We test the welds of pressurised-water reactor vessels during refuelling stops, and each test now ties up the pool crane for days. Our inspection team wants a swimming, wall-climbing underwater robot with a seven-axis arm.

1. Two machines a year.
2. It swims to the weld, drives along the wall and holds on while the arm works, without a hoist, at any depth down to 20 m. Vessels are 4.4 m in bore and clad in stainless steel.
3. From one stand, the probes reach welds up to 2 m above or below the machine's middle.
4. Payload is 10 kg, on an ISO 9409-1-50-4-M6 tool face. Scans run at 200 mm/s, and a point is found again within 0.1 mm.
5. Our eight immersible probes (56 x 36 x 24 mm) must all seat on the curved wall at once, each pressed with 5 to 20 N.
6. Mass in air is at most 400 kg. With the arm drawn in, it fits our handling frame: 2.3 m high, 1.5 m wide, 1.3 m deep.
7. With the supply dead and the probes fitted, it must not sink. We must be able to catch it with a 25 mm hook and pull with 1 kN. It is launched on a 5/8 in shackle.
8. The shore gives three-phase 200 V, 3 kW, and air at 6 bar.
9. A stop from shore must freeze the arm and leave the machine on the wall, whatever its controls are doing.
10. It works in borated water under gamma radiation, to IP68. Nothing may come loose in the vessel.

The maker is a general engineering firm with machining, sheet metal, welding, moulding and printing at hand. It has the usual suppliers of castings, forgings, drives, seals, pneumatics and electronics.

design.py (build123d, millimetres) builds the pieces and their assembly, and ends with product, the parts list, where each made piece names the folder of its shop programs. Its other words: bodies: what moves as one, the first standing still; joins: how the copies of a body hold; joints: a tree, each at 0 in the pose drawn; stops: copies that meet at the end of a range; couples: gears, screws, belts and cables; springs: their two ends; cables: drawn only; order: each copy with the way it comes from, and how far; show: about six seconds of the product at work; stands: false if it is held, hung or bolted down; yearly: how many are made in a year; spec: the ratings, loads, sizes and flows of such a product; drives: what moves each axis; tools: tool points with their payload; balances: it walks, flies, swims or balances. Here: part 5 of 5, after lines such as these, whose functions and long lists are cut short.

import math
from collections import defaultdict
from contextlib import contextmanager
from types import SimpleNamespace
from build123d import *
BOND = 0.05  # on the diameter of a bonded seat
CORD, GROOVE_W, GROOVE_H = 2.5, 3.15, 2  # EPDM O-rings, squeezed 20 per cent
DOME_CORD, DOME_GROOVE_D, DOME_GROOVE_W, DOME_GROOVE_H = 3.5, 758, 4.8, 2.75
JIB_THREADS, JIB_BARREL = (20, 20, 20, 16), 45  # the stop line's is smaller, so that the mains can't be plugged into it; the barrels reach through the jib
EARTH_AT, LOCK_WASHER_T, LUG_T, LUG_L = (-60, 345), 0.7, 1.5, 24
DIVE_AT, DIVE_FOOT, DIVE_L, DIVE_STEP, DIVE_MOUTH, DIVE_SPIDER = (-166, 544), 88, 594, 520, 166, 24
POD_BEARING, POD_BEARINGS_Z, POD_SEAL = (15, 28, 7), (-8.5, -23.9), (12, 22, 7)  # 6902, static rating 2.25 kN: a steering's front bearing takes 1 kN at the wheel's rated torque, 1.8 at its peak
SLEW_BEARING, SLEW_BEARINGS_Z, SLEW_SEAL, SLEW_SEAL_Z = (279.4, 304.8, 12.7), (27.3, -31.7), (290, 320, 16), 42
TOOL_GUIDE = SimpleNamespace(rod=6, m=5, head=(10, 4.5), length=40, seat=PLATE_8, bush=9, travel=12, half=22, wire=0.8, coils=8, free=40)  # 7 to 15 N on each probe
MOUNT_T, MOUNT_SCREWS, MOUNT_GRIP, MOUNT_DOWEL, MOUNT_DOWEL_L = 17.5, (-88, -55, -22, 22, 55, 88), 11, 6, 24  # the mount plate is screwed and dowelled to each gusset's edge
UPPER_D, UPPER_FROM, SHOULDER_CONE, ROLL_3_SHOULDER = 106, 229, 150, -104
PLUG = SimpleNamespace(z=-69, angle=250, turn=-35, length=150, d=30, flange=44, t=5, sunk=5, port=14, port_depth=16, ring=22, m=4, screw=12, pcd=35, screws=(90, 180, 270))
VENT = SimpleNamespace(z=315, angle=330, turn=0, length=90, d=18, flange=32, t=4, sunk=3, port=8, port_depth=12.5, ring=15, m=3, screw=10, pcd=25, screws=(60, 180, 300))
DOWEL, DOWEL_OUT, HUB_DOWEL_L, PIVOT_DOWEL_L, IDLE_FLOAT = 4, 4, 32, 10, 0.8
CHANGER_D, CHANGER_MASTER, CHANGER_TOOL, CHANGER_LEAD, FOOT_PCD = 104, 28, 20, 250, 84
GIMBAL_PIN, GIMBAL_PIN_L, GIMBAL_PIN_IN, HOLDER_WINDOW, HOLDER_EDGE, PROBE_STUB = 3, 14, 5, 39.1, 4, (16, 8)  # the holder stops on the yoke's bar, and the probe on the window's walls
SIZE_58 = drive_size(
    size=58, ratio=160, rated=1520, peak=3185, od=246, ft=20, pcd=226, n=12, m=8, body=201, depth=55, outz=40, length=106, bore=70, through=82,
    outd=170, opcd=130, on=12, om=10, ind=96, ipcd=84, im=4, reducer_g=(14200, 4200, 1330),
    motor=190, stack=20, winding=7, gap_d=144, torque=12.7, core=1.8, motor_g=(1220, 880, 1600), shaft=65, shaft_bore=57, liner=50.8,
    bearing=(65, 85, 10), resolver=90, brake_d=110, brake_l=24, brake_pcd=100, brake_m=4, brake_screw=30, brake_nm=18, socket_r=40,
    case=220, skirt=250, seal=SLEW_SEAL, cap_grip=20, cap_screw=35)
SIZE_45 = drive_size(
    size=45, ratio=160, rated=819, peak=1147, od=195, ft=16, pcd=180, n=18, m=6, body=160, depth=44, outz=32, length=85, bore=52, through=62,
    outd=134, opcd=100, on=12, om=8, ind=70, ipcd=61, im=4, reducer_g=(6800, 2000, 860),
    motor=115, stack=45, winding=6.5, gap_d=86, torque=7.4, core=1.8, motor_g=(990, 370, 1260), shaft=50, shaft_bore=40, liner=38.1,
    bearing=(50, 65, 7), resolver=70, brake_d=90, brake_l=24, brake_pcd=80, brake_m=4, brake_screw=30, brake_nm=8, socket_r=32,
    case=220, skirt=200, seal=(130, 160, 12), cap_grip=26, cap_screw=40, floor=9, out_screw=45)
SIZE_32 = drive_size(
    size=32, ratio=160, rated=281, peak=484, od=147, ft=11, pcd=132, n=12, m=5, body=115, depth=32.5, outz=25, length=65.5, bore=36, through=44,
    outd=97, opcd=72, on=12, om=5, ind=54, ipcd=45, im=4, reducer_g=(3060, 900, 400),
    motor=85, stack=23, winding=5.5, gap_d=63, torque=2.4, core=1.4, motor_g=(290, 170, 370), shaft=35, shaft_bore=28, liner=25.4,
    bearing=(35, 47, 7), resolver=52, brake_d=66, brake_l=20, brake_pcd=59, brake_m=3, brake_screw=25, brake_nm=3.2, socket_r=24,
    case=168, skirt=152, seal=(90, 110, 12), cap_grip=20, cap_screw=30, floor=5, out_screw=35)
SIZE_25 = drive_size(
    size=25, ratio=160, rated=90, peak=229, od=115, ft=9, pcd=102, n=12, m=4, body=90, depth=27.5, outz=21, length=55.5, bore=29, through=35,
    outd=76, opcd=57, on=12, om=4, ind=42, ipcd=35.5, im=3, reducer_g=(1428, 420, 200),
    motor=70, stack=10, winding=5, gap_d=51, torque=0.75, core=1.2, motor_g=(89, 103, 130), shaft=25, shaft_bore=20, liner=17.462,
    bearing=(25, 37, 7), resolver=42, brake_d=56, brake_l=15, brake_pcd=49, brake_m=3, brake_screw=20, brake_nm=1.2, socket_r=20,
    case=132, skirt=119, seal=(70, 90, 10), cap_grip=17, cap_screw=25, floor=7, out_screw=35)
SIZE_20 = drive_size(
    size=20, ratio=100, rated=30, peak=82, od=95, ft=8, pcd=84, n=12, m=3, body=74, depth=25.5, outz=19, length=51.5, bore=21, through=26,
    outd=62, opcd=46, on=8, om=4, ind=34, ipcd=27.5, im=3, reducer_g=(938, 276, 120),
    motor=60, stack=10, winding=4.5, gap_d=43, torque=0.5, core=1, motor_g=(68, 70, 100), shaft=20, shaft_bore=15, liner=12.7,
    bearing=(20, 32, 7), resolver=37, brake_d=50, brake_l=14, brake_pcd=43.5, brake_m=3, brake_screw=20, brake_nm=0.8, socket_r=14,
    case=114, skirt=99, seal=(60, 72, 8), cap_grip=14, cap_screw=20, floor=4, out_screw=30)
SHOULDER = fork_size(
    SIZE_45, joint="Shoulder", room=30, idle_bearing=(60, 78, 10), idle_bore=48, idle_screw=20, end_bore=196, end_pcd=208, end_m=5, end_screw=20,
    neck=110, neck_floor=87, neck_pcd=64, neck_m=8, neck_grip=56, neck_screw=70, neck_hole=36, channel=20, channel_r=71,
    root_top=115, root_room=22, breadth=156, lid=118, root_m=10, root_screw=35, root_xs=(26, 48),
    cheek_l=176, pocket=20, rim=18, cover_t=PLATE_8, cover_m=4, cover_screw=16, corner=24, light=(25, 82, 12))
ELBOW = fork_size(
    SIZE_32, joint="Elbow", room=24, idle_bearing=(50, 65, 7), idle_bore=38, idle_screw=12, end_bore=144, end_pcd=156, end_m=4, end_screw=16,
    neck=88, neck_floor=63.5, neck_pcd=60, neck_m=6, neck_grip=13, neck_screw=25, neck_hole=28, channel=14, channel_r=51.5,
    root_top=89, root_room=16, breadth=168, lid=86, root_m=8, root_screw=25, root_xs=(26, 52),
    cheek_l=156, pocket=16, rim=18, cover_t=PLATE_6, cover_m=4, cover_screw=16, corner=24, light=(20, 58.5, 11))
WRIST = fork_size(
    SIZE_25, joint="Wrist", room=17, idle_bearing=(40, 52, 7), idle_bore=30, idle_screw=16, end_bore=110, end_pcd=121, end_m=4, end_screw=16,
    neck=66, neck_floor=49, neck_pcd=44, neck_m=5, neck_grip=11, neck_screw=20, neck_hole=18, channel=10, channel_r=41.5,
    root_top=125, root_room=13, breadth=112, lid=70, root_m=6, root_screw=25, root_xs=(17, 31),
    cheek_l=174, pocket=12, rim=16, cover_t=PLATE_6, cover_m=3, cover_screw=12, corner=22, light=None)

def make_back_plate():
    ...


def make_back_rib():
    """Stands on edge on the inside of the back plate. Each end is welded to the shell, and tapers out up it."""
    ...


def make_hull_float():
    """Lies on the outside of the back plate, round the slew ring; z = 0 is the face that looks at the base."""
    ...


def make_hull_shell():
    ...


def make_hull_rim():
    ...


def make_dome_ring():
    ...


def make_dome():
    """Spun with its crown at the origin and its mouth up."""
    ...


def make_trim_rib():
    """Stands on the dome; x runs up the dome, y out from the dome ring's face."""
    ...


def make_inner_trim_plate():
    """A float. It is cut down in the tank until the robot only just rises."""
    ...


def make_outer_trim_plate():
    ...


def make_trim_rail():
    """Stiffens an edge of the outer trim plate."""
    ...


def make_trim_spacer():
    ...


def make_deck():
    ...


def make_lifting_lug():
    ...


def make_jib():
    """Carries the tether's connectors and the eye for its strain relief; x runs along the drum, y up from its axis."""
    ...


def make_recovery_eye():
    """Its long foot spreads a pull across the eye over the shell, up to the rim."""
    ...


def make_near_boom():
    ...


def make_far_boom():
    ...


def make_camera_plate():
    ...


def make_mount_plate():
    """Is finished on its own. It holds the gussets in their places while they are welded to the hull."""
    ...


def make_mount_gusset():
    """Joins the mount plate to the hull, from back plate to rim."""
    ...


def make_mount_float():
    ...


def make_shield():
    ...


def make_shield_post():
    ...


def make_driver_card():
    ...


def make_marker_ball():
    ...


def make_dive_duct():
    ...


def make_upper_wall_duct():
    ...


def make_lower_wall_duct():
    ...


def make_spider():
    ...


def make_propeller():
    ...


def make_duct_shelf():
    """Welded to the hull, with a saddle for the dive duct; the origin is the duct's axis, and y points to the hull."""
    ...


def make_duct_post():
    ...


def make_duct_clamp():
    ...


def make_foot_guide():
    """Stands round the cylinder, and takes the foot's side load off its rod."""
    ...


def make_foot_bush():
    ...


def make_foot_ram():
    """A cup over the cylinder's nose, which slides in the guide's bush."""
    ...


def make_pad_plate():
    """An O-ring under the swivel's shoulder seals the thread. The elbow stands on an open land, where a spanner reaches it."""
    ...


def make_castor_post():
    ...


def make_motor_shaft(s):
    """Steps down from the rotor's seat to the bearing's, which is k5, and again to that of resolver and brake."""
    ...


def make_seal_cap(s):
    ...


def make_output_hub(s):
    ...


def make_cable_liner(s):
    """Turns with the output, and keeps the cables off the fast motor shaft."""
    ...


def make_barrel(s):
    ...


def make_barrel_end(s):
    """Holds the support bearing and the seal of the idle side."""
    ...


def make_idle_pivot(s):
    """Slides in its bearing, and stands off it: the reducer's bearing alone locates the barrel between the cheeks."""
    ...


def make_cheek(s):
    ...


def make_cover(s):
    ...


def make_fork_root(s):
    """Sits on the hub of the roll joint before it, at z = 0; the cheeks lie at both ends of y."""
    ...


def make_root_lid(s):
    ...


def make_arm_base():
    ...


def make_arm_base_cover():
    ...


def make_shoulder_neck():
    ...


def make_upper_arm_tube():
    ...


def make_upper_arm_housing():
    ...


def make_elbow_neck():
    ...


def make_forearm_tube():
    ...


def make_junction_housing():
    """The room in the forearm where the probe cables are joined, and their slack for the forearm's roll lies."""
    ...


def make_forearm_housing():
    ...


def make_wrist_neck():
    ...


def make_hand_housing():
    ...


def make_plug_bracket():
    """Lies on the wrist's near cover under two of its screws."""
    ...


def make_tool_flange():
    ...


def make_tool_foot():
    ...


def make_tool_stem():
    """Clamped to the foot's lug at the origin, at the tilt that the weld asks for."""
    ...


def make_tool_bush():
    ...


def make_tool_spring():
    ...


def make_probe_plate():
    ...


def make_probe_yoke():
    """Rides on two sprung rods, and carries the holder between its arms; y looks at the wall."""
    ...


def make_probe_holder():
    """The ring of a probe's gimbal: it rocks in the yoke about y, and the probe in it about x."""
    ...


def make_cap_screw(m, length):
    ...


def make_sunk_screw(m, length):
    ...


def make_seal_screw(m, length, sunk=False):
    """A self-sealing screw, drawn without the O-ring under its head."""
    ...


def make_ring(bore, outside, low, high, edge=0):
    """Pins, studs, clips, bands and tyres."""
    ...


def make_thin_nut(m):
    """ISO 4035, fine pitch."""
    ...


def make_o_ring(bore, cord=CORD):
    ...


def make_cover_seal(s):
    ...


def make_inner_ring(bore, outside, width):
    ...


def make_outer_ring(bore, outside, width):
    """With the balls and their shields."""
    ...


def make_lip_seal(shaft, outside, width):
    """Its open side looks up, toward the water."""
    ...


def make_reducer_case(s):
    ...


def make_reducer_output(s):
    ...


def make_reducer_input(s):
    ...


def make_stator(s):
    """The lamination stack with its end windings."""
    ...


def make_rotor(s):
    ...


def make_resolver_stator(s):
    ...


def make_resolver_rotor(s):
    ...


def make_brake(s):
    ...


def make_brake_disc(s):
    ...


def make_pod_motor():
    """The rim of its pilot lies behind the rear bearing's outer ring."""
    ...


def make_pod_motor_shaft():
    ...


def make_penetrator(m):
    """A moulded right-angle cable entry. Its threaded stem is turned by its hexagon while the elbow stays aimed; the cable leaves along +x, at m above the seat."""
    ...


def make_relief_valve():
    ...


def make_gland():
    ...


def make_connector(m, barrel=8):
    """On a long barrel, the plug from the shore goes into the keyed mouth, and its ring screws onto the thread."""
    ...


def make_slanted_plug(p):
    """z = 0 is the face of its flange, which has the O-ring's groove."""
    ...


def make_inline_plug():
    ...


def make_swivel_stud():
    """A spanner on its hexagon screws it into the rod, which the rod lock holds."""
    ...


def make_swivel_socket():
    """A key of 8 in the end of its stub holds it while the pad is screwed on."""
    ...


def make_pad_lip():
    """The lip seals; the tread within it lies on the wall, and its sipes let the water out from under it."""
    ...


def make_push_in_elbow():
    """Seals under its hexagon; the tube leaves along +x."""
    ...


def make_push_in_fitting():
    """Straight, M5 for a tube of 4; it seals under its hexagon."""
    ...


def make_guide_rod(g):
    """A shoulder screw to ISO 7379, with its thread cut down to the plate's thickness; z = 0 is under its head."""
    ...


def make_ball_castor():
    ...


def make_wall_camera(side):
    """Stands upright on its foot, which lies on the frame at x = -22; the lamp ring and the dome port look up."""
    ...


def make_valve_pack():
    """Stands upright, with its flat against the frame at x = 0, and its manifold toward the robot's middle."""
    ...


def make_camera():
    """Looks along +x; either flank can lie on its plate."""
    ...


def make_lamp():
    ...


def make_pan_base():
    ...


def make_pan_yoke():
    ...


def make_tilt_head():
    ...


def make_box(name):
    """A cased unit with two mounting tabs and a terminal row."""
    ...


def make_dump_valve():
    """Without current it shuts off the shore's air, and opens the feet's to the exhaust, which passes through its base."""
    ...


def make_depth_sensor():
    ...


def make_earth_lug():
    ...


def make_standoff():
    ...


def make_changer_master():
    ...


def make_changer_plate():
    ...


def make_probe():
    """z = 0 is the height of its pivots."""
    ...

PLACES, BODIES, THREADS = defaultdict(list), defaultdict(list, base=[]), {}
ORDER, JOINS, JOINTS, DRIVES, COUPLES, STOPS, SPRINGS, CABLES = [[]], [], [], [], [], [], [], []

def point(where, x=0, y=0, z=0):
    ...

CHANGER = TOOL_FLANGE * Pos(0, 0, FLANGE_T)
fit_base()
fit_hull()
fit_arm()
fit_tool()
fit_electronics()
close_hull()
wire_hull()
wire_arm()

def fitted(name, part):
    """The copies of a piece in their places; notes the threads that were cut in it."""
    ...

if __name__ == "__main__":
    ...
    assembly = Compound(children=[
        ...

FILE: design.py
        *fitted("Foot guide", make_foot_guide()),  # Foot guide
        *fitted("Foot bush", make_foot_bush()),  # Foot bush
        *fitted("Foot ram", make_foot_ram()),  # Foot ram
        *fitted("Swivel stud", make_swivel_stud()),  # Swivel stud
        *fitted("Swivel socket", make_swivel_socket()),  # Swivel socket
        *fitted("Pad plate", make_pad_plate()),  # Pad plate
        *fitted("Pad lip", make_pad_lip()),  # Pad lip
        *fitted("Suction elbow", make_push_in_elbow()),  # Suction elbow
        *fitted("Air elbow", make_push_in_elbow()),  # Air elbow
        *fitted("Air fitting", make_push_in_fitting()),  # Air fitting
        *fitted("Castor post", make_castor_post()),  # Castor post
        *fitted("Ball castor", make_ball_castor()),  # Ball castor
        *fitted("Near wall camera", make_wall_camera(-1)),  # Near wall camera
        *fitted("Far wall camera", make_wall_camera(1)),  # Far wall camera
        *fitted("Valve pack", make_valve_pack()),  # Valve pack
        *fitted("Back plate", make_back_plate()),  # Back plate
        *fitted("Back rib", make_back_rib()),  # Back rib
        *fitted("Hull shell", make_hull_shell()),  # Hull shell
        *fitted("Hull rim", make_hull_rim()),  # Hull rim
        *fitted("Deck", make_deck()),  # Deck
        *fitted("Lifting lug", make_lifting_lug()),  # Lifting lug
        *fitted("Jib", make_jib()),  # Jib
        *fitted("Recovery eye", make_recovery_eye()),  # Recovery eye
        *fitted("Mount gusset", make_mount_gusset()),  # Mount gusset
        *fitted("Mount plate", make_mount_plate()),  # Mount plate
        *fitted("Mount dowel", make_ring(0, MOUNT_DOWEL, 0, MOUNT_DOWEL_L, 0.5)),  # Mount dowel
        *fitted("Mount float", make_mount_float()),  # Mount float
        *fitted("Duct shelf", make_duct_shelf()),  # Duct shelf
        *fitted("Near boom", make_near_boom()),  # Near boom
        *fitted("Camera plate", make_camera_plate()),  # Camera plate
        *fitted("Far boom", make_far_boom()),  # Far boom
        *fitted("Large penetrator", make_penetrator(20)),  # Large penetrator
        *fitted("Depth sensor", make_depth_sensor()),  # Depth sensor
        *fitted("Relief valve", make_relief_valve()),  # Relief valve
        *fitted("Hull float", make_hull_float()),  # Hull float
        *fitted("Upper wall duct", make_upper_wall_duct()),  # Upper wall duct
        *fitted("Thruster motor", make_pod_motor()),  # Thruster motor
        *fitted("Thruster motor shaft", make_pod_motor_shaft()),  # Thruster motor shaft
        *fitted("Spider", make_spider()),  # Spider
        *fitted("Propeller", make_propeller()),  # Propeller
        *fitted("Cross pin 32", make_ring(0, 4, 0, 32, 0.4)),  # Cross pin 32
        *fitted("Lower wall duct", make_lower_wall_duct()),  # Lower wall duct
        *fitted("Duct post", make_duct_post()),  # Duct post
        *fitted("Duct clamp", make_duct_clamp()),  # Duct clamp
        *fitted("Dive duct", make_dive_duct()),  # Dive duct
        *fitted("Duct bumper", make_ring(DIVE_MOUTH + BOND, 182, 0, 10, 3)),  # Duct bumper
        *fitted("Camera", make_camera()),  # Camera
        *fitted("Lamp", make_lamp()),  # Lamp
        *fitted("Gland", make_gland()),  # Gland
        *fitted("Tether connector", make_connector(JIB_THREADS[0], JIB_BARREL)),  # Tether connector
        *fitted("Fibre connector", make_connector(JIB_THREADS[1], JIB_BARREL)),  # Fibre connector
        *fitted("Air coupling", make_connector(JIB_THREADS[2], JIB_BARREL)),  # Air coupling
        *fitted("Stop connector", make_connector(JIB_THREADS[3], JIB_BARREL)),  # Stop connector
        *fitted("Thin nut M20x1.5", make_thin_nut(20)),  # Thin nut M20x1.5
        *fitted("Thin nut M16x1.5", make_thin_nut(16)),  # Thin nut M16x1.5
        *fitted("Marker base", make_pan_base()),  # Marker base
        *fitted("Marker yoke", make_pan_yoke()),  # Marker yoke
        *fitted("Marker head", make_tilt_head()),  # Marker head
        *fitted("Marker ball", make_marker_ball()),  # Marker ball
        *fitted("Corner cube", make_ring(0, 25.4, 0, 21, 0.5)),  # Corner cube
        *fitted("Arm base", make_arm_base()),  # Arm base
        *fitted("Motor bearing 45 inner ring", make_inner_ring(*SIZE_45.bearing)),  # Motor bearing 45 inner ring
        *fitted("Motor bearing 45 outer ring", make_outer_ring(*SIZE_45.bearing)),  # Motor bearing 45 outer ring
        *fitted("Stator 45", make_stator(SIZE_45)),  # Stator 45
        *fitted("Reducer case 45", make_reducer_case(SIZE_45)),  # Reducer case 45
        *fitted("Reducer output 45", make_reducer_output(SIZE_45)),  # Reducer output 45
        *fitted("Reducer input 45", make_reducer_input(SIZE_45)),  # Reducer input 45
        *fitted("Motor shaft 45", make_motor_shaft(SIZE_45)),  # Motor shaft 45
        *fitted("Rotor 45", make_rotor(SIZE_45)),  # Rotor 45
        *fitted("Seal cap 45", make_seal_cap(SIZE_45)),  # Seal cap 45
        *fitted("Joint seal 45", make_lip_seal(*SIZE_45.seal)),  # Joint seal 45
        *fitted("Resolver stator 45", make_resolver_stator(SIZE_45)),  # Resolver stator 45
        *fitted("Resolver rotor 45", make_resolver_rotor(SIZE_45)),  # Resolver rotor 45
        *fitted("Brake 45", make_brake(SIZE_45)),  # Brake 45
        *fitted("Brake disc 45", make_brake_disc(SIZE_45)),  # Brake disc 45
        *fitted("Arm base bumper", make_ring(SIZE_45.case + BOND, 230, -28, 8, 2)),  # Arm base bumper
        *fitted("Output hub 45", make_output_hub(SIZE_45)),  # Output hub 45
        *fitted("Hub dowel", make_ring(0, DOWEL, 0, HUB_DOWEL_L, 0.4)),  # Hub dowel
        *fitted("Cable liner 45", make_cable_liner(SIZE_45)),  # Cable liner 45
        *fitted("Arm base cover", make_arm_base_cover()),  # Arm base cover
        *fitted("Shoulder root", make_fork_root(SHOULDER)),  # Shoulder root
        *fitted("Shoulder root lid", make_root_lid(SHOULDER)),  # Shoulder root lid
        *fitted("Shoulder cheek", make_cheek(SHOULDER)),  # Shoulder cheek
        *fitted("Shoulder barrel", make_barrel(SHOULDER)),  # Shoulder barrel
        *fitted("Shoulder barrel end", make_barrel_end(SHOULDER)),  # Shoulder barrel end
        *fitted("Shoulder bearing inner ring", make_inner_ring(*SHOULDER.idle_bearing)),  # Shoulder bearing inner ring
        *fitted("Shoulder bearing outer ring", make_outer_ring(*SHOULDER.idle_bearing)),  # Shoulder bearing outer ring
        *fitted("Shoulder pivot", make_idle_pivot(SHOULDER)),  # Shoulder pivot
        *fitted("Pivot dowel", make_ring(0, DOWEL, 0, PIVOT_DOWEL_L, 0.4)),  # Pivot dowel
        *fitted("Shoulder neck", make_shoulder_neck()),  # Shoulder neck
        *fitted("Shoulder cover seal", make_cover_seal(SHOULDER)),  # Shoulder cover seal
        *fitted("Shoulder cover", make_cover(SHOULDER)),  # Shoulder cover
        *fitted("Upper arm tube", make_upper_arm_tube()),  # Upper arm tube
        *fitted("Upper arm housing", make_upper_arm_housing()),  # Upper arm housing
        *fitted("Motor bearing 32 inner ring", make_inner_ring(*SIZE_32.bearing)),  # Motor bearing 32 inner ring
        *fitted("Motor bearing 32 outer ring", make_outer_ring(*SIZE_32.bearing)),  # Motor bearing 32 outer ring
        *fitted("Stator 32", make_stator(SIZE_32)),  # Stator 32
        *fitted("Reducer case 32", make_reducer_case(SIZE_32)),  # Reducer case 32
        *fitted("Reducer output 32", make_reducer_output(SIZE_32)),  # Reducer output 32
        *fitted("Reducer input 32", make_reducer_input(SIZE_32)),  # Reducer input 32
        *fitted("Motor shaft 32", make_motor_shaft(SIZE_32)),  # Motor shaft 32
        *fitted("Rotor 32", make_rotor(SIZE_32)),  # Rotor 32
        *fitted("Seal cap 32", make_seal_cap(SIZE_32)),  # Seal cap 32
        *fitted("Joint seal 32", make_lip_seal(*SIZE_32.seal)),  # Joint seal 32
        *fitted("Resolver stator 32", make_resolver_stator(SIZE_32)),  # Resolver stator 32
        *fitted("Resolver rotor 32", make_resolver_rotor(SIZE_32)),  # Resolver rotor 32
        *fitted("Brake 32", make_brake(SIZE_32)),  # Brake 32
        *fitted("Brake disc 32", make_brake_disc(SIZE_32)),  # Brake disc 32
        *fitted("Output hub 32", make_output_hub(SIZE_32)),  # Output hub 32
        *fitted("Cable liner 32", make_cable_liner(SIZE_32)),  # Cable liner 32
        *fitted("Keeper tape", make_ring(UPPER_D + BOND, UPPER_D + 2, -17, 17)),  # Keeper tape
        *fitted("Elbow root", make_fork_root(ELBOW)),  # Elbow root
        *fitted("Elbow root lid", make_root_lid(ELBOW)),  # Elbow root lid
        *fitted("Elbow cheek", make_cheek(ELBOW)),  # Elbow cheek
        *fitted("Elbow barrel", make_barrel(ELBOW)),  # Elbow barrel
        *fitted("Elbow barrel end", make_barrel_end(ELBOW)),  # Elbow barrel end
        *fitted("Elbow bearing inner ring", make_inner_ring(*ELBOW.idle_bearing)),  # Elbow bearing inner ring
        *fitted("Elbow bearing outer ring", make_outer_ring(*ELBOW.idle_bearing)),  # Elbow bearing outer ring
        *fitted("Elbow pivot", make_idle_pivot(ELBOW)),  # Elbow pivot
        *fitted("Elbow neck", make_elbow_neck()),  # Elbow neck
        *fitted("Elbow cover seal", make_cover_seal(ELBOW)),  # Elbow cover seal
        *fitted("Elbow cover", make_cover(ELBOW)),  # Elbow cover
        *fitted("Forearm tube", make_forearm_tube()),  # Forearm tube
        *fitted("Purge valve", make_slanted_plug(VENT)),  # Purge valve
        *fitted("Junction housing", make_junction_housing()),  # Junction housing
        *fitted("Probe connector", make_connector(20)),  # Probe connector
        *fitted("Forearm housing", make_forearm_housing()),  # Forearm housing
        *fitted("Motor bearing 25 inner ring", make_inner_ring(*SIZE_25.bearing)),  # Motor bearing 25 inner ring
        *fitted("Motor bearing 25 outer ring", make_outer_ring(*SIZE_25.bearing)),  # Motor bearing 25 outer ring
        *fitted("Stator 25", make_stator(SIZE_25)),  # Stator 25
        *fitted("Reducer case 25", make_reducer_case(SIZE_25)),  # Reducer case 25
        *fitted("Reducer output 25", make_reducer_output(SIZE_25)),  # Reducer output 25
        *fitted("Reducer input 25", make_reducer_input(SIZE_25)),  # Reducer input 25
        *fitted("Motor shaft 25", make_motor_shaft(SIZE_25)),  # Motor shaft 25
        *fitted("Rotor 25", make_rotor(SIZE_25)),  # Rotor 25
        *fitted("Seal cap 25", make_seal_cap(SIZE_25)),  # Seal cap 25
        *fitted("Joint seal 25", make_lip_seal(*SIZE_25.seal)),  # Joint seal 25
        *fitted("Resolver stator 25", make_resolver_stator(SIZE_25)),  # Resolver stator 25
        *fitted("Resolver rotor 25", make_resolver_rotor(SIZE_25)),  # Resolver rotor 25
        *fitted("Brake 25", make_brake(SIZE_25)),  # Brake 25
        *fitted("Brake disc 25", make_brake_disc(SIZE_25)),  # Brake disc 25
        *fitted("Output hub 25", make_output_hub(SIZE_25)),  # Output hub 25

        *fitted("Cable liner 25", make_cable_liner(SIZE_25)),  # Cable liner 25
        *fitted("Probe plug", make_slanted_plug(PLUG)),  # Probe plug
        *fitted("Wrist root", make_fork_root(WRIST)),  # Wrist root
        *fitted("Wrist root lid", make_root_lid(WRIST)),  # Wrist root lid
        *fitted("Wrist cheek", make_cheek(WRIST)),  # Wrist cheek
        *fitted("Wrist barrel", make_barrel(WRIST)),  # Wrist barrel
        *fitted("Wrist barrel end", make_barrel_end(WRIST)),  # Wrist barrel end
        *fitted("Wrist bearing inner ring", make_inner_ring(*WRIST.idle_bearing)),  # Wrist bearing inner ring
        *fitted("Wrist bearing outer ring", make_outer_ring(*WRIST.idle_bearing)),  # Wrist bearing outer ring
        *fitted("Wrist pivot", make_idle_pivot(WRIST)),  # Wrist pivot
        *fitted("Wrist neck", make_wrist_neck()),  # Wrist neck
        *fitted("Wrist cover seal", make_cover_seal(WRIST)),  # Wrist cover seal
        *fitted("Wrist cover", make_cover(WRIST)),  # Wrist cover
        *fitted("Plug bracket", make_plug_bracket()),  # Plug bracket
        *fitted("Inline plug", make_inline_plug()),  # Inline plug
        *fitted("Hand housing", make_hand_housing()),  # Hand housing
        *fitted("Motor bearing 20 inner ring", make_inner_ring(*SIZE_20.bearing)),  # Motor bearing 20 inner ring
        *fitted("Motor bearing 20 outer ring", make_outer_ring(*SIZE_20.bearing)),  # Motor bearing 20 outer ring
        *fitted("Stator 20", make_stator(SIZE_20)),  # Stator 20
        *fitted("Reducer case 20", make_reducer_case(SIZE_20)),  # Reducer case 20
        *fitted("Reducer output 20", make_reducer_output(SIZE_20)),  # Reducer output 20
        *fitted("Reducer input 20", make_reducer_input(SIZE_20)),  # Reducer input 20
        *fitted("Motor shaft 20", make_motor_shaft(SIZE_20)),  # Motor shaft 20
        *fitted("Rotor 20", make_rotor(SIZE_20)),  # Rotor 20
        *fitted("Seal cap 20", make_seal_cap(SIZE_20)),  # Seal cap 20
        *fitted("Joint seal 20", make_lip_seal(*SIZE_20.seal)),  # Joint seal 20
        *fitted("Resolver stator 20", make_resolver_stator(SIZE_20)),  # Resolver stator 20
        *fitted("Resolver rotor 20", make_resolver_rotor(SIZE_20)),  # Resolver rotor 20
        *fitted("Brake 20", make_brake(SIZE_20)),  # Brake 20
        *fitted("Brake disc 20", make_brake_disc(SIZE_20)),  # Brake disc 20
        *fitted("Output hub 20", make_output_hub(SIZE_20)),  # Output hub 20
        *fitted("Tool flange", make_tool_flange()),  # Tool flange
        *fitted("Flange dowel", make_ring(0, 6, 0, 12, 0.5)),  # Flange dowel
        *fitted("Changer master", make_changer_master()),  # Changer master
        *fitted("Changer plate", make_changer_plate()),  # Changer plate
        *fitted("Tool foot", make_tool_foot()),  # Tool foot
        *fitted("Tool stem", make_tool_stem()),  # Tool stem
        *fitted("Tool bush", make_tool_bush()),  # Tool bush
        *fitted("Tool spring", make_tool_spring()),  # Tool spring
        *fitted("Probe plate", make_probe_plate()),  # Probe plate
        *fitted("Probe yoke", make_probe_yoke()),  # Probe yoke
        *fitted("Probe holder", make_probe_holder()),  # Probe holder
        *fitted("Probe", make_probe()),  # Probe
        *fitted("Gimbal pin", make_ring(0, GIMBAL_PIN, 0, GIMBAL_PIN_L, 0.3)),  # Gimbal pin
        *fitted("Tool guide rod", make_guide_rod(TOOL_GUIDE)),  # Tool guide rod
        *fitted("Mains fuses", make_box("Mains fuses")),  # Mains fuses
        *fitted("Drive supply", make_box("Drive supply")),  # Drive supply
        *fitted("Control supply", make_box("Control supply")),  # Control supply
        *fitted("Controller", make_box("Controller")),  # Controller
        *fitted("Fibre converter", make_box("Fibre converter")),  # Fibre converter
        *fitted("Stop contactor", make_box("Stop contactor")),  # Stop contactor
        *fitted("Shunt regulator", make_box("Shunt regulator")),  # Shunt regulator
        *fitted("Inclinometer", make_box("Inclinometer")),  # Inclinometer
        *fitted("Leak sensor", make_box("Leak sensor")),  # Leak sensor
        *fitted("Flaw detector", make_box("Flaw detector")),  # Flaw detector
        *fitted("Backup battery", make_box("Backup battery")),  # Backup battery
        *fitted("Branch fuses", make_box("Branch fuses")),  # Branch fuses
        *fitted("Dump valve", make_dump_valve()),  # Dump valve
        *fitted("Earth lock washer", make_ring(6.4, 11, 0, LOCK_WASHER_T)),  # Earth lock washer
        *fitted("Earth lug", make_earth_lug()),  # Earth lug
        *fitted("Card standoff", make_standoff()),  # Card standoff
        *fitted("Driver card", make_driver_card()),  # Driver card
        *fitted("Stud M6x20", make_ring(0, 6, -20, 0, 0.5)),  # Stud M6x20
        *fitted("Shield post", make_shield_post()),  # Shield post
        *fitted("Shield", make_shield()),  # Shield
        *fitted("Dome ring", make_dome_ring()),  # Dome ring
        *fitted("Dome", make_dome()),  # Dome
        *fitted("Trim rib", make_trim_rib()),  # Trim rib
        *fitted("Dome seal", make_o_ring(DOME_GROOVE_D - DOME_GROOVE_W, DOME_CORD)),  # Dome seal
        *fitted("Inner trim plate", make_inner_trim_plate()),  # Inner trim plate
        *fitted("Trim spacer", make_trim_spacer()),  # Trim spacer
        *fitted("Outer trim plate", make_outer_trim_plate()),  # Outer trim plate
        *fitted("Trim rail", make_trim_rail()),  # Trim rail
        *fitted("Cap screw M3x10", make_cap_screw(3, 10)),  # Cap screw M3x10
        *fitted("Cap screw M3x16", make_cap_screw(3, 16)),  # Cap screw M3x16
        *fitted("Cap screw M3x20", make_cap_screw(3, 20)),  # Cap screw M3x20
        *fitted("Cap screw M3x25", make_cap_screw(3, 25)),  # Cap screw M3x25
        *fitted("Cap screw M4x8", make_cap_screw(4, 8)),  # Cap screw M4x8
        *fitted("Cap screw M4x10", make_cap_screw(4, 10)),  # Cap screw M4x10
        *fitted("Cap screw M4x12", make_cap_screw(4, 12)),  # Cap screw M4x12
        *fitted("Cap screw M4x16", make_cap_screw(4, 16)),  # Cap screw M4x16
        *fitted("Cap screw M4x30", make_cap_screw(4, 30)),  # Cap screw M4x30
        *fitted("Cap screw M4x35", make_cap_screw(4, 35)),  # Cap screw M4x35
        *fitted("Cap screw M5x12", make_cap_screw(5, 12)),  # Cap screw M5x12
        *fitted("Cap screw M5x16", make_cap_screw(5, 16)),  # Cap screw M5x16
        *fitted("Cap screw M5x20", make_cap_screw(5, 20)),  # Cap screw M5x20
        *fitted("Cap screw M5x30", make_cap_screw(5, 30)),  # Cap screw M5x30
        *fitted("Cap screw M6x10", make_cap_screw(6, 10)),  # Cap screw M6x10
        *fitted("Cap screw M6x20", make_cap_screw(6, 20)),  # Cap screw M6x20
        *fitted("Cap screw M6x25", make_cap_screw(6, 25)),  # Cap screw M6x25
        *fitted("Cap screw M6x30", make_cap_screw(6, 30)),  # Cap screw M6x30
        *fitted("Cap screw M6x50", make_cap_screw(6, 50)),  # Cap screw M6x50
        *fitted("Cap screw M6x110", make_cap_screw(6, 110)),  # Cap screw M6x110
        *fitted("Cap screw M8x16", make_cap_screw(8, 16)),  # Cap screw M8x16
        *fitted("Cap screw M8x20", make_cap_screw(8, 20)),  # Cap screw M8x20
        *fitted("Cap screw M8x25", make_cap_screw(8, 25)),  # Cap screw M8x25
        *fitted("Cap screw M8x35", make_cap_screw(8, 35)),  # Cap screw M8x35
        *fitted("Cap screw M8x45", make_cap_screw(8, 45)),  # Cap screw M8x45
        *fitted("Cap screw M8x60", make_cap_screw(8, 60)),  # Cap screw M8x60
        *fitted("Cap screw M10x30", make_cap_screw(10, 30)),  # Cap screw M10x30
        *fitted("Cap screw M10x35", make_cap_screw(10, 35)),  # Cap screw M10x35
        *fitted("Cap screw M10x50", make_cap_screw(10, 50)),  # Cap screw M10x50
        *fitted("O ring 12.5", make_o_ring(12.5)),  # O ring 12.5
        *fitted("O ring 16.5", make_o_ring(16.5)),  # O ring 16.5
        *fitted("O ring 19.5", make_o_ring(19.5)),  # O ring 19.5
        *fitted("O ring 25.5", make_o_ring(25.5)),  # O ring 25.5
        *fitted("O ring 46", make_o_ring(46)),  # O ring 46
        *fitted("O ring 56", make_o_ring(56)),  # O ring 56
        *fitted("O ring 62", make_o_ring(62)),  # O ring 62
        *fitted("O ring 66", make_o_ring(66)),  # O ring 66
        *fitted("O ring 80", make_o_ring(80)),  # O ring 80
        *fitted("O ring 82", make_o_ring(82)),  # O ring 82
        *fitted("O ring 84", make_o_ring(84)),  # O ring 84
        *fitted("O ring 86", make_o_ring(86)),  # O ring 86
        *fitted("O ring 90", make_o_ring(90)),  # O ring 90
        *fitted("O ring 95", make_o_ring(95)),  # O ring 95
        *fitted("O ring 96", make_o_ring(96)),  # O ring 96
        *fitted("O ring 106", make_o_ring(106)),  # O ring 106
        *fitted("O ring 114", make_o_ring(114)),  # O ring 114
        *fitted("O ring 115", make_o_ring(115)),  # O ring 115
        *fitted("O ring 126", make_o_ring(126)),  # O ring 126
        *fitted("O ring 140", make_o_ring(140)),  # O ring 140
        *fitted("O ring 148", make_o_ring(148)),  # O ring 148
        *fitted("O ring 160", make_o_ring(160)),  # O ring 160
        *fitted("O ring 188", make_o_ring(188)),  # O ring 188
        *fitted("O ring 192", make_o_ring(192)),  # O ring 192
        *fitted("O ring 196", make_o_ring(196)),  # O ring 196
        *fitted("O ring 233.5", make_o_ring(233.5)),  # O ring 233.5
        *fitted("O ring 316", make_o_ring(316)),  # O ring 316
        *fitted("Seal screw M3x20", make_seal_screw(3, 20)),  # Seal screw M3x20
        *fitted("Seal screw M3x25", make_seal_screw(3, 25)),  # Seal screw M3x25
        *fitted("Seal screw M4x25", make_seal_screw(4, 25)),  # Seal screw M4x25
        *fitted("Seal screw M4x30", make_seal_screw(4, 30)),  # Seal screw M4x30
        *fitted("Seal screw M5x30", make_seal_screw(5, 30)),  # Seal screw M5x30
        *fitted("Seal screw M6x25", make_seal_screw(6, 25)),  # Seal screw M6x25
        *fitted("Seal screw M6x40", make_seal_screw(6, 40)),  # Seal screw M6x40
        *fitted("Seal screw M8x25", make_seal_screw(8, 25)),  # Seal screw M8x25
        *fitted("Seal screw M10x35", make_seal_screw(10, 35)),  # Seal screw M10x35
        *fitted("Steel screw M3x8", make_cap_screw(3, 8)),  # Steel screw M3x8
        *fitted("Steel screw M4x8", make_cap_screw(4, 8)),  # Steel screw M4x8
        *fitted("Steel screw M4x35", make_cap_screw(4, 35)),  # Steel screw M4x35
        *fitted("Steel screw M5x20", make_cap_screw(5, 20)),  # Steel screw M5x20
        *fitted("Steel screw M5x35", make_cap_screw(5, 35)),  # Steel screw M5x35
        *fitted("Steel screw M6x25", make_cap_screw(6, 25)),  # Steel screw M6x25
        *fitted("Steel screw M8x35", make_cap_screw(8, 35)),  # Steel screw M8x35
        *fitted("Steel screw M8x45", make_cap_screw(8, 45)),  # Steel screw M8x45
        *fitted("Steel screw M8x70", make_cap_screw(8, 70)),  # Steel screw M8x70
        *fitted("Steel screw M10x25", make_cap_screw(10, 25)),  # Steel screw M10x25
        *fitted("Sunk screw M3x10", make_sunk_screw(3, 10)),  # Sunk screw M3x10
        *fitted("Sunk screw M3x12", make_sunk_screw(3, 12)),  # Sunk screw M3x12
        *fitted("Sunk screw M4x12", make_sunk_screw(4, 12)),  # Sunk screw M4x12
        *fitted("Sunk screw M4x16", make_sunk_screw(4, 16)),  # Sunk screw M4x16
        *fitted("Sunk screw M4x20", make_sunk_screw(4, 20)),  # Sunk screw M4x20
        *fitted("Sunk screw M6x20", make_sunk_screw(6, 20)),  # Sunk screw M6x20
        *fitted("Sunk seal screw M6x12", make_seal_screw(6, 12, sunk=True)),  # Sunk seal screw M6x12
    ])


STEEL, ALLOY, WHITE = "stainless steel 316", "aluminium 6061-T6", "#e9ebe4"
BRIGHT, ANODISED, RED, DARK = "stainless steel", "aluminium", "#c8262a paint", "#34383a paint"
ARM_GREY = "#b9c2bd paint"
MADE = {
    (STEEL, BRIGHT): "Trim spacer, Shield, Pod shaft, Bearing keeper, Plug bracket",
    (ALLOY, "#6f7774 aluminium"): "Mount plate, Mount gusset",
    ("aluminium 5052-H32", ANODISED): "Dome, Near boom, Far boom",
    (ALLOY, "#6f7774 paint"): "Outer trim plate",
    ("foam", "#3c4442 plastic"): "Inner trim plate, Hull float, Base float, Mount float",
    ("stainless steel 303", BRIGHT): "Motor shaft 58, Motor shaft 45, Motor shaft 32, Motor shaft 25, Motor shaft 20",
    ("stainless steel 304", BRIGHT): "Wheel spring, Tool spring",
    (ALLOY, ANODISED): "Back plate, Back rib, Hull shell, Recovery eye, Trim rail, Bearing spacer, Seal keeper, Foot guide, Foot ram, Probe yoke, "
                       "Hull rim, Deck, Lifting lug, Jib, Camera plate, Duct shelf, Duct post, Shield post, Output hub 45, Output hub 32, Output hub 25, Output hub 20, "
                       "Slew housing, Slew ring, Slew drum, Base cover, Base frame, Wheel carrier, Wheel fork, Castor post, Pod nose, Pod can, Spider, Duct clamp, "
                       "Dome ring, Trim rib, Wheel, Pad plate, Cable liner 58, Cable liner 45, Cable liner 32, Cable liner 25, Arm base cover, Shoulder pivot, Elbow pivot, Wrist pivot, Shoulder root lid, Elbow root lid, Wrist root lid, "
                       "Shoulder barrel, Elbow barrel, Wrist barrel, Shoulder barrel end, Elbow barrel end, Wrist barrel end, Shoulder neck, Elbow neck, Forearm tube, Forearm housing, "
                       "Wrist root, Wrist cheek, Wrist cover, Hand housing, Seal cap 25, Seal cap 20, Tool foot, Tool stem, Probe plate",
    (ALLOY, ARM_GREY): "Arm base, Seal cap 45, Seal cap 32, Shoulder root, Shoulder cheek, Shoulder cover, Elbow root, Elbow cheek, Elbow cover, Upper arm tube, Upper arm housing",
    ("ABS", "#d5d9bd plastic"): "Dive duct, Upper wall duct",
    ("ABS", "#34383a plastic"): "Lower wall duct",
    (ALLOY, DARK): "Wrist neck, Tool flange",
    (ALLOY, RED): "Junction housing",
    ("acetal (POM)", f"{WHITE} plastic"): "Wheel bush, Tool bush, Foot bush, Probe holder",
    ("PA12", f"{WHITE} plastic"): "Marker ball",
    ("PA12", "black plastic"): "Propeller, Socket holder",
    ("FR4", "green"): "Driver card",
}
RED_CONNECTOR = "stainless steel and acetal", "#d22a2e plastic", 260
BOUGHT = {  # name: what is ordered, material, finish, grams
    "Slew seal": ("rotary shaft seal 290 x 320 x 16 for 3 bar, EPDM, stainless spring", "rubber EPDM", "black rubber", 260),
    "Dome seal": (f"ORING {DOME_GROOVE_D - DOME_GROOVE_W:g}x{DOME_CORD}", "rubber EPDM", "black rubber", None),
    "Pod seal": ("rotary shaft seal 12 x 22 x 7 for 3 bar, EPDM, stainless spring", "rubber EPDM", "black rubber", 4),
    "Gear motor": ("brushless planetary gear motor 45 mm, 48 V, 60 rpm, 5 N m, Hall sensors, absolute encoder on its output", "steel", "black steel", 560),
    "Gear motor shaft": ("brushless planetary gear motor 45 mm, 48 V, 60 rpm, 5 N m, Hall sensors, absolute encoder on its output", "steel", "steel", 10),
    "Thruster motor": ("brushless planetary gear motor 45 mm, 48 V, 1400 rpm, 1.4 N m, Hall sensors", "steel", "black steel", 620),
    "Thruster motor shaft": ("brushless planetary gear motor 45 mm, 48 V, 1400 rpm, 1.4 N m, Hall sensors", "steel", "steel", 10),
    "Penetrator": ("moulded right-angle cable penetrator with swivelling stem M12x1.5, keyed plug inside, 10 bar", STEEL, "black plastic", 30),
    "Large penetrator": ("moulded right-angle cable penetrator with swivelling stem M20x1.5, keyed plugs inside, 10 bar", STEEL, "black plastic", 110),
    "Gland": ("GLAND M16", STEEL, BRIGHT, None),
    "Relief valve": ("pressure relief valve M20x1.5, bore 14, opens at 0.3 bar, tight from outside to 10 bar", STEEL, BRIGHT, 110),
    "Tether connector": ("underwater feed-through connector M20x1.5, long barrel, keyed, with locking sleeve, 4 ways, 600 V 20 A", *RED_CONNECTOR),
    "Stop connector": ("underwater feed-through connector M16x1.5, long barrel, keyed, with locking sleeve, 5 ways, 60 V 4 A", *RED_CONNECTOR[:2], 170),
    "Fibre connector": ("underwater feed-through fibre connector M20x1.5, long barrel, with locking sleeve", *RED_CONNECTOR),
    "Air coupling": ("feed-through twin air coupling M20x1.5 for two 6 mm tubes, long barrel, with locking sleeve, 10 bar", *RED_CONNECTOR),
    "Probe connector": ("underwater coaxial bulkhead connector M20x1.5 with locking sleeve and pressure cap, 8 ways", *RED_CONNECTOR),
    "Probe plug": ("underwater flange connector with O-ring groove, 8 coaxial and 4 power ways, slanted, three M4 on 35, 10 bar", STEEL, BRIGHT, 370),
    "Inline plug": ("underwater inline connector, 8 coaxial and 4 power ways, with foot", STEEL, BRIGHT, 300),
    "Purge valve": ("purge and leak test valve on a flange with O-ring groove, slanted, three M3 on 25, 10 bar", "stainless steel and acetal", "#c8505a plastic", 105),
    "Foot cylinder": ("stainless air cylinder 40 x 50, double-acting, 750 N at 6 bar, with spring-applied rod lock 2500 N, three M5 ports at the rear", STEEL, BRIGHT, 850),
    "Foot rod": ("stainless air cylinder 40 x 50, double-acting, 750 N at 6 bar, with spring-applied rod lock 2500 N, three M5 ports at the rear", STEEL, "chrome", 350),
    "Swivel stud": ("ball swivel for vacuum pads, with friction ring, M10 with hexagon 17 and M16x1.5 with key socket 8", STEEL, BRIGHT, 50),
    "Swivel socket": ("ball swivel for vacuum pads, with friction ring, M10 with hexagon 17 and M16x1.5 with key socket 8", STEEL, BRIGHT, 95),
    "Pad lip": ("sealing lip with siped friction tread for a suction plate 140 mm, EPDM", "rubber EPDM", "black rubber", 70),
    "Suction elbow": ("push-in elbow M6, 6 mm tube, swivelling, 10 bar", "brass and PBT", "nickel", 8),
    "Air elbow": ("push-in elbow M6, 6 mm tube, swivelling, 10 bar", "brass and PBT", "nickel", 8),
    "Air fitting": ("push-in pneumatic fitting M5, 4 mm tube, straight, 10 bar", "brass and acetal", "nickel", 7.7),
    "Tyre": ("polyurethane tyre band 96 x 84 x 26", "TPU", "#b8bcb8 rubber", 52),
    "Ball castor": ("ball transfer unit 80 mm, nylon ball, M12x1.5 stem", "stainless steel and nylon", BRIGHT, 1100),
    "Near wall camera": ("underwater dome camera with lamp ring, 24 V 20 W, right-hand foot", STEEL, BRIGHT, 2400),
    "Far wall camera": ("underwater dome camera with lamp ring, 24 V 20 W, left-hand foot", STEEL, BRIGHT, 2400),
    "Valve pack": ("sealed valve pack with push-in ports, RS-485, spring-return valves whose coils have a 24 V input of their own, a suction pump for 1.6 bar with a second 24 V input that runs it without orders, "
                   "and a check valve and a suction sensor for each pad, 24 V 40 W", "aluminium", f"{WHITE} paint", 1250),
    "Dump valve": ("pneumatic solenoid dump valve 3/2, 24 V DC 3 W, exhausting at rest, on a sub-base with four 6 mm push-in ports, 8 bar", "aluminium", ANODISED, 220),
    "Camera": ("underwater stereo camera, radiation tolerant, 24 V 8 W", "aluminium", f"{WHITE} paint", 1700),
    "Lamp": ("underwater LED lamp 24 V 40 W", "aluminium", f"{WHITE} paint", 750),
    "Marker base": ("underwater pan and tilt servo with its own drivers and absolute encoders, a lamp output on its head, RS-485, 48 V 20 W, 1 N m", STEEL, BRIGHT, 520),
    "Marker yoke": ("underwater pan and tilt servo with its own drivers and absolute encoders, a lamp output on its head, RS-485, 48 V 20 W, 1 N m", STEEL, BRIGHT, 190),
    "Marker head": ("underwater pan and tilt servo with its own drivers and absolute encoders, a lamp output on its head, RS-485, 48 V 20 W, 1 N m", STEEL, BRIGHT, 120),
    "Corner cube": ("corner cube reflector 25.4 mm with a central lamp", "glass", "clear", 28),
    "Duct bumper": ("rubber bumper ring 166 x 182 x 10", "rubber EPDM", "#c8262a rubber", 50),
    "Arm base bumper": ("rubber bumper band 220 x 230 x 36", "rubber EPDM", "black rubber", 150),
    "Keeper tape": ("self-fusing silicone tape 34 mm", "silicone", "#c8262a rubber", 14),
    "Joint socket": ("keyed plug and socket MR30, 3 ways at 3.5 mm pitch, 15 A, 30 A peak, 500 V", "PA6", "yellow plastic", 3),
    "Joint signal socket": ("keyed and latched crimp plug and socket, 2 x 4 ways at 3 mm pitch, 5 A, 250 V", "PA6", "black plastic", 4),
    "Branch fuses": ("fuse block with four blade fuses for 58 V: 1 A, 2 A, 1 A and 3 A", "PBT-GF30", "grey plastic", 70),
    "Mains fuses": ("three-pole fuse holder with 16 A fuses, 400 V", "PBT-GF30", "grey plastic", 220),
    "Shunt regulator": ("shunt regulator 48 V, 300 W, conduction cooled", "aluminium", "black paint", 200),
    "Drive supply": ("enclosed power supply, three-phase 200 V to 48 V, 3000 W, conduction cooled", "aluminium", ANODISED, 3800),
    "Control supply": ("enclosed power supply 24 V 350 W, conduction cooled", "aluminium", ANODISED, 650),
    "Controller": ("motion controller with 22 axes of gate outputs, 8 resolver inputs with battery-backed turn counters, 14 Hall and 8 encoder inputs, two RS-485 ports, 24 V 15 W", "aluminium", "black paint", 1100),
    "Fibre converter": ("fibre media converter for data and video, 24 V 8 W", "aluminium", "blue paint", 250),
    "Stop contactor": ("two-channel safety contactor with four poles, one for 48 V 80 A and three for 48 V 10 A, and a break contact for 24 V 6 A, coil 24 V", "PBT-GF30", "grey plastic", 600),
    "Inclinometer": ("two-axis inclinometer 24 V", "aluminium", "black paint", 110),
    "Leak sensor": ("leak detector for three zones of sensing cable, 24 V", "PBT-GF30", "yellow plastic", 10),
    "Flaw detector": ("ultrasonic pulser and receiver, 8 channels, Ethernet, 24 V 12 W", "aluminium", "black paint", 480),
    "Backup battery": ("lithium backup battery 7.2 V 9 Ah, cased", "ABS", "black plastic", 160),
    "Float washer": ("large washer ISO7093 M6, 18 x 1.6, stainless", STEEL, BRIGHT, 2.8),
    "Depth sensor": ("pressure sensor 0 to 4 bar, M12x1.5", STEEL, BRIGHT, 65),
    "Earth lug": ("crimp ring terminal M6, 4 mm2", "copper", "tin", 3),
    "Earth lock washer": ("serrated lock washer DIN 6798 A6.4", STEEL, BRIGHT, 0.4),
    "Card standoff": ("hexagon standoff M4 x 35, male and female", "brass", "brass", 12),
    "Stud M6x20": ("ROD M6x20", STEEL, BRIGHT, None),
    "Cross pin 28": ("ISO2338 4x28", STEEL, BRIGHT, None),
    "Cross pin 32": ("ISO2338 4x32", STEEL, BRIGHT, None),
    "Hub dowel": (f"ISO2338 {DOWEL}x{HUB_DOWEL_L}", STEEL, BRIGHT, None),
    "Pivot dowel": (f"ISO2338 {DOWEL}x{PIVOT_DOWEL_L}", STEEL, BRIGHT, None),
    "Gimbal pin": (f"ISO2338 {GIMBAL_PIN}x{GIMBAL_PIN_L}", STEEL, BRIGHT, None),
    "Flange dowel": ("ISO2338 6x12", STEEL, BRIGHT, None),
    "Mount dowel": (f"ISO2338 {MOUNT_DOWEL}x{MOUNT_DOWEL_L}", STEEL, BRIGHT, None),
    "Wheel guide rod": ("shoulder screw 10 x 100, M8, stainless", STEEL, BRIGHT, 72),
    "Tool guide rod": ("shoulder screw 6 x 40, M5, stainless", STEEL, BRIGHT, 12),
    "Changer master": ("underwater tool changer, ISO 9409-1-50-4-M6, 25 kg, with signal module", "aluminium", DARK, 640),
    "Changer plate": ("underwater tool changer, ISO 9409-1-50-4-M6, 25 kg, with signal module", "aluminium", ANODISED, 420),
    "Probe": ("ultrasonic angle probe 2 MHz, immersible, with pivot holes", "PC", f"{WHITE} plastic", 110),
}


def buy_bearing(name, sizes, kind="ball bearing"):
    bore, outside, width = sizes
    ordered = {(15, 28, 7): "BEARING 6902", (20, 32, 7): "BEARING 6804", (25, 37, 7): "BEARING 6805"}.get(sizes, f"thin section {kind} {bore:g} x {outside:g} x {width:g}")
    grams = (outside**2 - bore**2) * width * 0.0043
    BOUGHT[f"{name} inner ring"] = ordered, "bearing steel", "steel", round(0.4 * grams, 1)
    BOUGHT[f"{name} outer ring"] = ordered, "bearing steel", "steel", round(0.6 * grams, 1)


buy_bearing("Pod bearing", POD_BEARING)
buy_bearing("Slew bearing", SLEW_BEARING, "four-point ball bearing")
for s in (SHOULDER, ELBOW, WRIST):
    buy_bearing(f"{s.joint} bearing", s.idle_bearing)
    BOUGHT[f"{s.joint} cover seal"] = f"O-ring of 2.5 cord for the {s.joint.lower()} cover, EPDM", "rubber EPDM", "black rubber", 4
for s in (SIZE_58, SIZE_45, SIZE_32, SIZE_25, SIZE_20):
    buy_bearing(f"Motor bearing {s.size}", s.bearing)
    reducer = f"strain wave reducer, high-torque hollow unit {s.size}, {s.ratio} to 1, bore {s.bore}"
    motor = f"frameless torque motor {s.motor} x {s.stack}, bore {s.shaft + 1}, {s.torque} N m, 48 V"
    resolver, brake = f"frameless resolver {s.resolver} x {s.shaft} x 12, radiation tolerant", f"spring-applied brake {s.brake_nm} N m, 48 V, hollow, {s.brake_d} x {s.brake_l}"
    for part, grams in zip(("case", "output", "input"), s.reducer_g):
        BOUGHT[f"Reducer {part} {s.size}"] = reducer, "alloy steel", "grey steel" if part == "case" else "bright steel", grams
    BOUGHT[f"Stator {s.size}"] = motor, "laminated silicon steel and copper", "copper", sum(s.motor_g[:2])
    BOUGHT[f"Rotor {s.size}"] = motor, "steel and magnets", "dark steel", s.motor_g[2]
    BOUGHT[f"Resolver stator {s.size}"] = resolver, "laminated steel and copper", "copper", round(1.5 * s.resolver)
    BOUGHT[f"Resolver rotor {s.size}"] = resolver, "laminated steel", "steel", s.resolver
    BOUGHT[f"Brake {s.size}"] = brake, "steel", "black steel", round((s.brake_d**2 - s.shaft**2) * s.brake_l * 0.0045)
    BOUGHT[f"Brake disc {s.size}"] = brake, "steel with linings", "steel", s.shaft
    BOUGHT[f"Joint seal {s.size}"] = "rotary shaft seal {} x {} x {} for 3 bar, EPDM, stainless spring".format(*s.seal), "rubber EPDM", "black rubber", round(0.6 * s.seal[0])
STANDARD = {
    "Cap screw": ("ISO4762 {}", STEEL, BRIGHT),
    "Sunk screw": ("ISO10642 {}", STEEL, BRIGHT),
    "Steel screw": ("ISO4762 {}", "alloy steel 42CrMo4", "blackened steel"),
    "Seal screw": ("self-sealing socket cap screw {}, A4-80, EPDM ring", STEEL, BRIGHT),
    "Sunk seal screw": ("self-sealing countersunk socket screw {}, A4-80, EPDM ring", STEEL, BRIGHT),
    "Thin nut": ("ISO4035 {}", STEEL, BRIGHT),
    "O ring": (f"ORING {{}}x{CORD}", "rubber EPDM", "black rubber"),
}
for name in PLACES:
    kind, _, size = name.rpartition(" ")
    if kind in STANDARD:
        ordered, material, finish = STANDARD[kind]
        BOUGHT[name] = ordered.format(size), material, finish, None

PIECES = {name: {"folder": name.lower().replace(" ", "_"), "material": material, "finish": finish} for (material, finish), names in MADE.items() for name in names.split(", ")}
PIECES |= {name: {"bought": ordered, "material": material, "finish": finish, **({"grams": grams} if grams else {})} for name, (ordered, material, finish, grams) in BOUGHT.items() if name in PLACES}
for name, threads in THREADS.items():
    if threads:
        PIECES[name]["threads"] = threads


def each(name, count, value):
    return {f"{name} {k}": value for k in range(1, count + 1)}


product = {
    "name": "A-UT underwater reactor vessel inspection robot",
    "yearly": 2,
    "pieces": PIECES,
    "bodies": dict(BODIES),
    "joins": JOINS,
    "joints": sorted(JOINTS, key=lambda j: list(BODIES).index(j["moves"])),
    "stops": STOPS,
    "couples": COUPLES,
    "springs": SPRINGS,
    "drives": DRIVES,
    "tools": [{"on": "Changer master-1", "at": point(CHANGER, z=CHANGER_MASTER), "payload_kg": 10}],
    # It weighs 367 kg with its cables and displaces 368 litres: let go, it rises with about 10 N, against 200 N of dive thrust and 200 N of tyre grip. With the arm drawn in for swimming
    # its centre of buoyancy lies 65 straight over its centre of mass. As drawn the arm tips it with 90 N m, and the wall thrusters, pushing against each other, hold 140.
    "balances": True,
    # On the wall each pad sucks with 2390 N at 1.6 bar, and its tread holds half of that in shear: twice the 600 N that the slew's 1250 N m ask. Guides take the shear past the rods, and the rods lock.
    # Each pad has a check valve and a sensor; the arm stops if one loses suction. In less than 6 m of water the pads hold less, and the arm works at less reach.
    "stands": False,
    # Rails: three-phase 200 V, 10 A from the tether, with its earth-leakage breaker on shore, through the fuses to both supplies. The hull has an earth stud of its own.
    # 48 V, 62 A from the drive supply through the stop contactor's first pole to the shunt regulator, to six driver cards, each fused at 30 A, and by a branch fuse of 1 A to the marker.
    # The controller caps the cards' summed current at 49 A. These leads are single cores, 16 mm2 to the contactor and 6 mm2 to each card. A black one of its feed's size goes back from each load to the drive supply's minus.
    # The brakes' rail of each of the two cards of arm and slew is fed by a loop, fused at 3 A, through the second or third pole. That rail has no capacitor, and no bridge feeds back into it.
    # 24 V, 14 A from the control supply to controller, fibre converter, flaw detector, sensors, cameras, lamps and suction pump, and to the branch fuses: 1 A for the tool changer,
    # 2 A, through the contactor's fourth pole, for the dump valve and the valve pack's coils, and 3 A, through its break contact, for the suction pump after a stop. Each card makes its own 12 V and 5 V, and takes its orders by a ribbon from the controller.
    # The far cards drive J1 to J4; J5 to J7 and the slew; two wall thrusters and a dive thruster. The near cards drive the wheels; the steering; the other thrusters. Two bridges are spare.
    # Each motor plug carries three phases (16 A at the largest motor's peak) and its brake (48 V, 0.3 A), which has a fuse of 0.5 A on the card for its thin cores and its switch.
    # Arm and slew: red looms for motors and brakes, grey ones for the resolvers, to the controller. At each joint the phases have one plug, and brake and resolver the other.
    # The controller counts each resolver's turns, and the backup battery keeps it counting while the tether is dead, so that every joint's angle is known at power-up.
    # The Hall and encoder cores of wheels, steering and thrusters share their motor's cable outside the hull, and go on in grey to the controller, which supplies them.
    # The marker's pan and tilt have their own drivers and encoders: one cable brings the unit its 48 V and the controller's first RS-485 line. The second line goes to the valve pack.
    # The unit's head feeds the corner cube's lamp by two leads through the ball.
    # The probes' eight coaxial lines, white, go by the tool changer, the forearm's plug and the arm to the flaw detector, whose data leave by the fibre.
    # The yellow sensing cables of hull, base and arm go to the leak sensor; on a leak the controller has the shore cut the mains.
    # The 24 V of cameras, lamps and pump lie in the same cables as their other cores, and aren't drawn apart
    # The stop button stands on shore: its two channels come by the stop connector to the contactor's coil. Its four poles cut the bridges with the marker, the brakes, and the valves,
    # whatever the controller does: all brakes fall in, the dump valve vents the feet, and their rod locks fall in. The break contact feeds the pump past the controller, so that the robot stays on the wall.
    # Air at 6 bar comes from the shore by one 6 mm tube, and the exhaust goes back by another: by the dump valve, the slew and two bulkheads in the base's cover to the valve pack.
    # From there three 4 mm tubes go to each foot's cylinder and lock, and a 6 mm one to its pad, in which a leak of 0.8 mm2 costs 3 per cent of the suction.
    # If a tube leaks, the relief valve holds hull and base to 0.3 bar over the water.
    "cables": CABLES,
    "order": ORDER[0],
    "show": [
        {"move": {**each("wall thrust", 4, 1080), **each("dive thrust", 2, 1080), **each("steer", 4, 60), "J2": 22, "J4": -16, "marker pan": 45, "marker tilt": 25}, "seconds": 0.7},
        {"move": each("wheel", 4, 360), "seconds": 0.5},
        {"move": each("foot", 4, 5), "seconds": 0.2},
        {"move": {"slew": 90}, "seconds": 0.7},
        {"move": {"J1": 25, "J2": -45, "J3": -45, "J4": -60, "J5": 70, "J6": 35, "J7": 90}, "seconds": 1},
        {"move": {"J1": 0, "J2": -91, "J3": 0, "J4": -150, "J5": 0, "J6": -29, "J7": 0}, "seconds": 1.2},
        {"move": {"slew": 105}, "seconds": 1, "steady": True},
        {"move": {"J2": 0, "J4": 0, "J6": 0, "slew": 90}, "seconds": 1},
    ],
    "spec": {"size": [None, None, 1800], "grams": 400000, "volts": 200, "watts": 3000, "ip": 68, "mates": [["Tool flange-1", "PCD 50"]]},
}
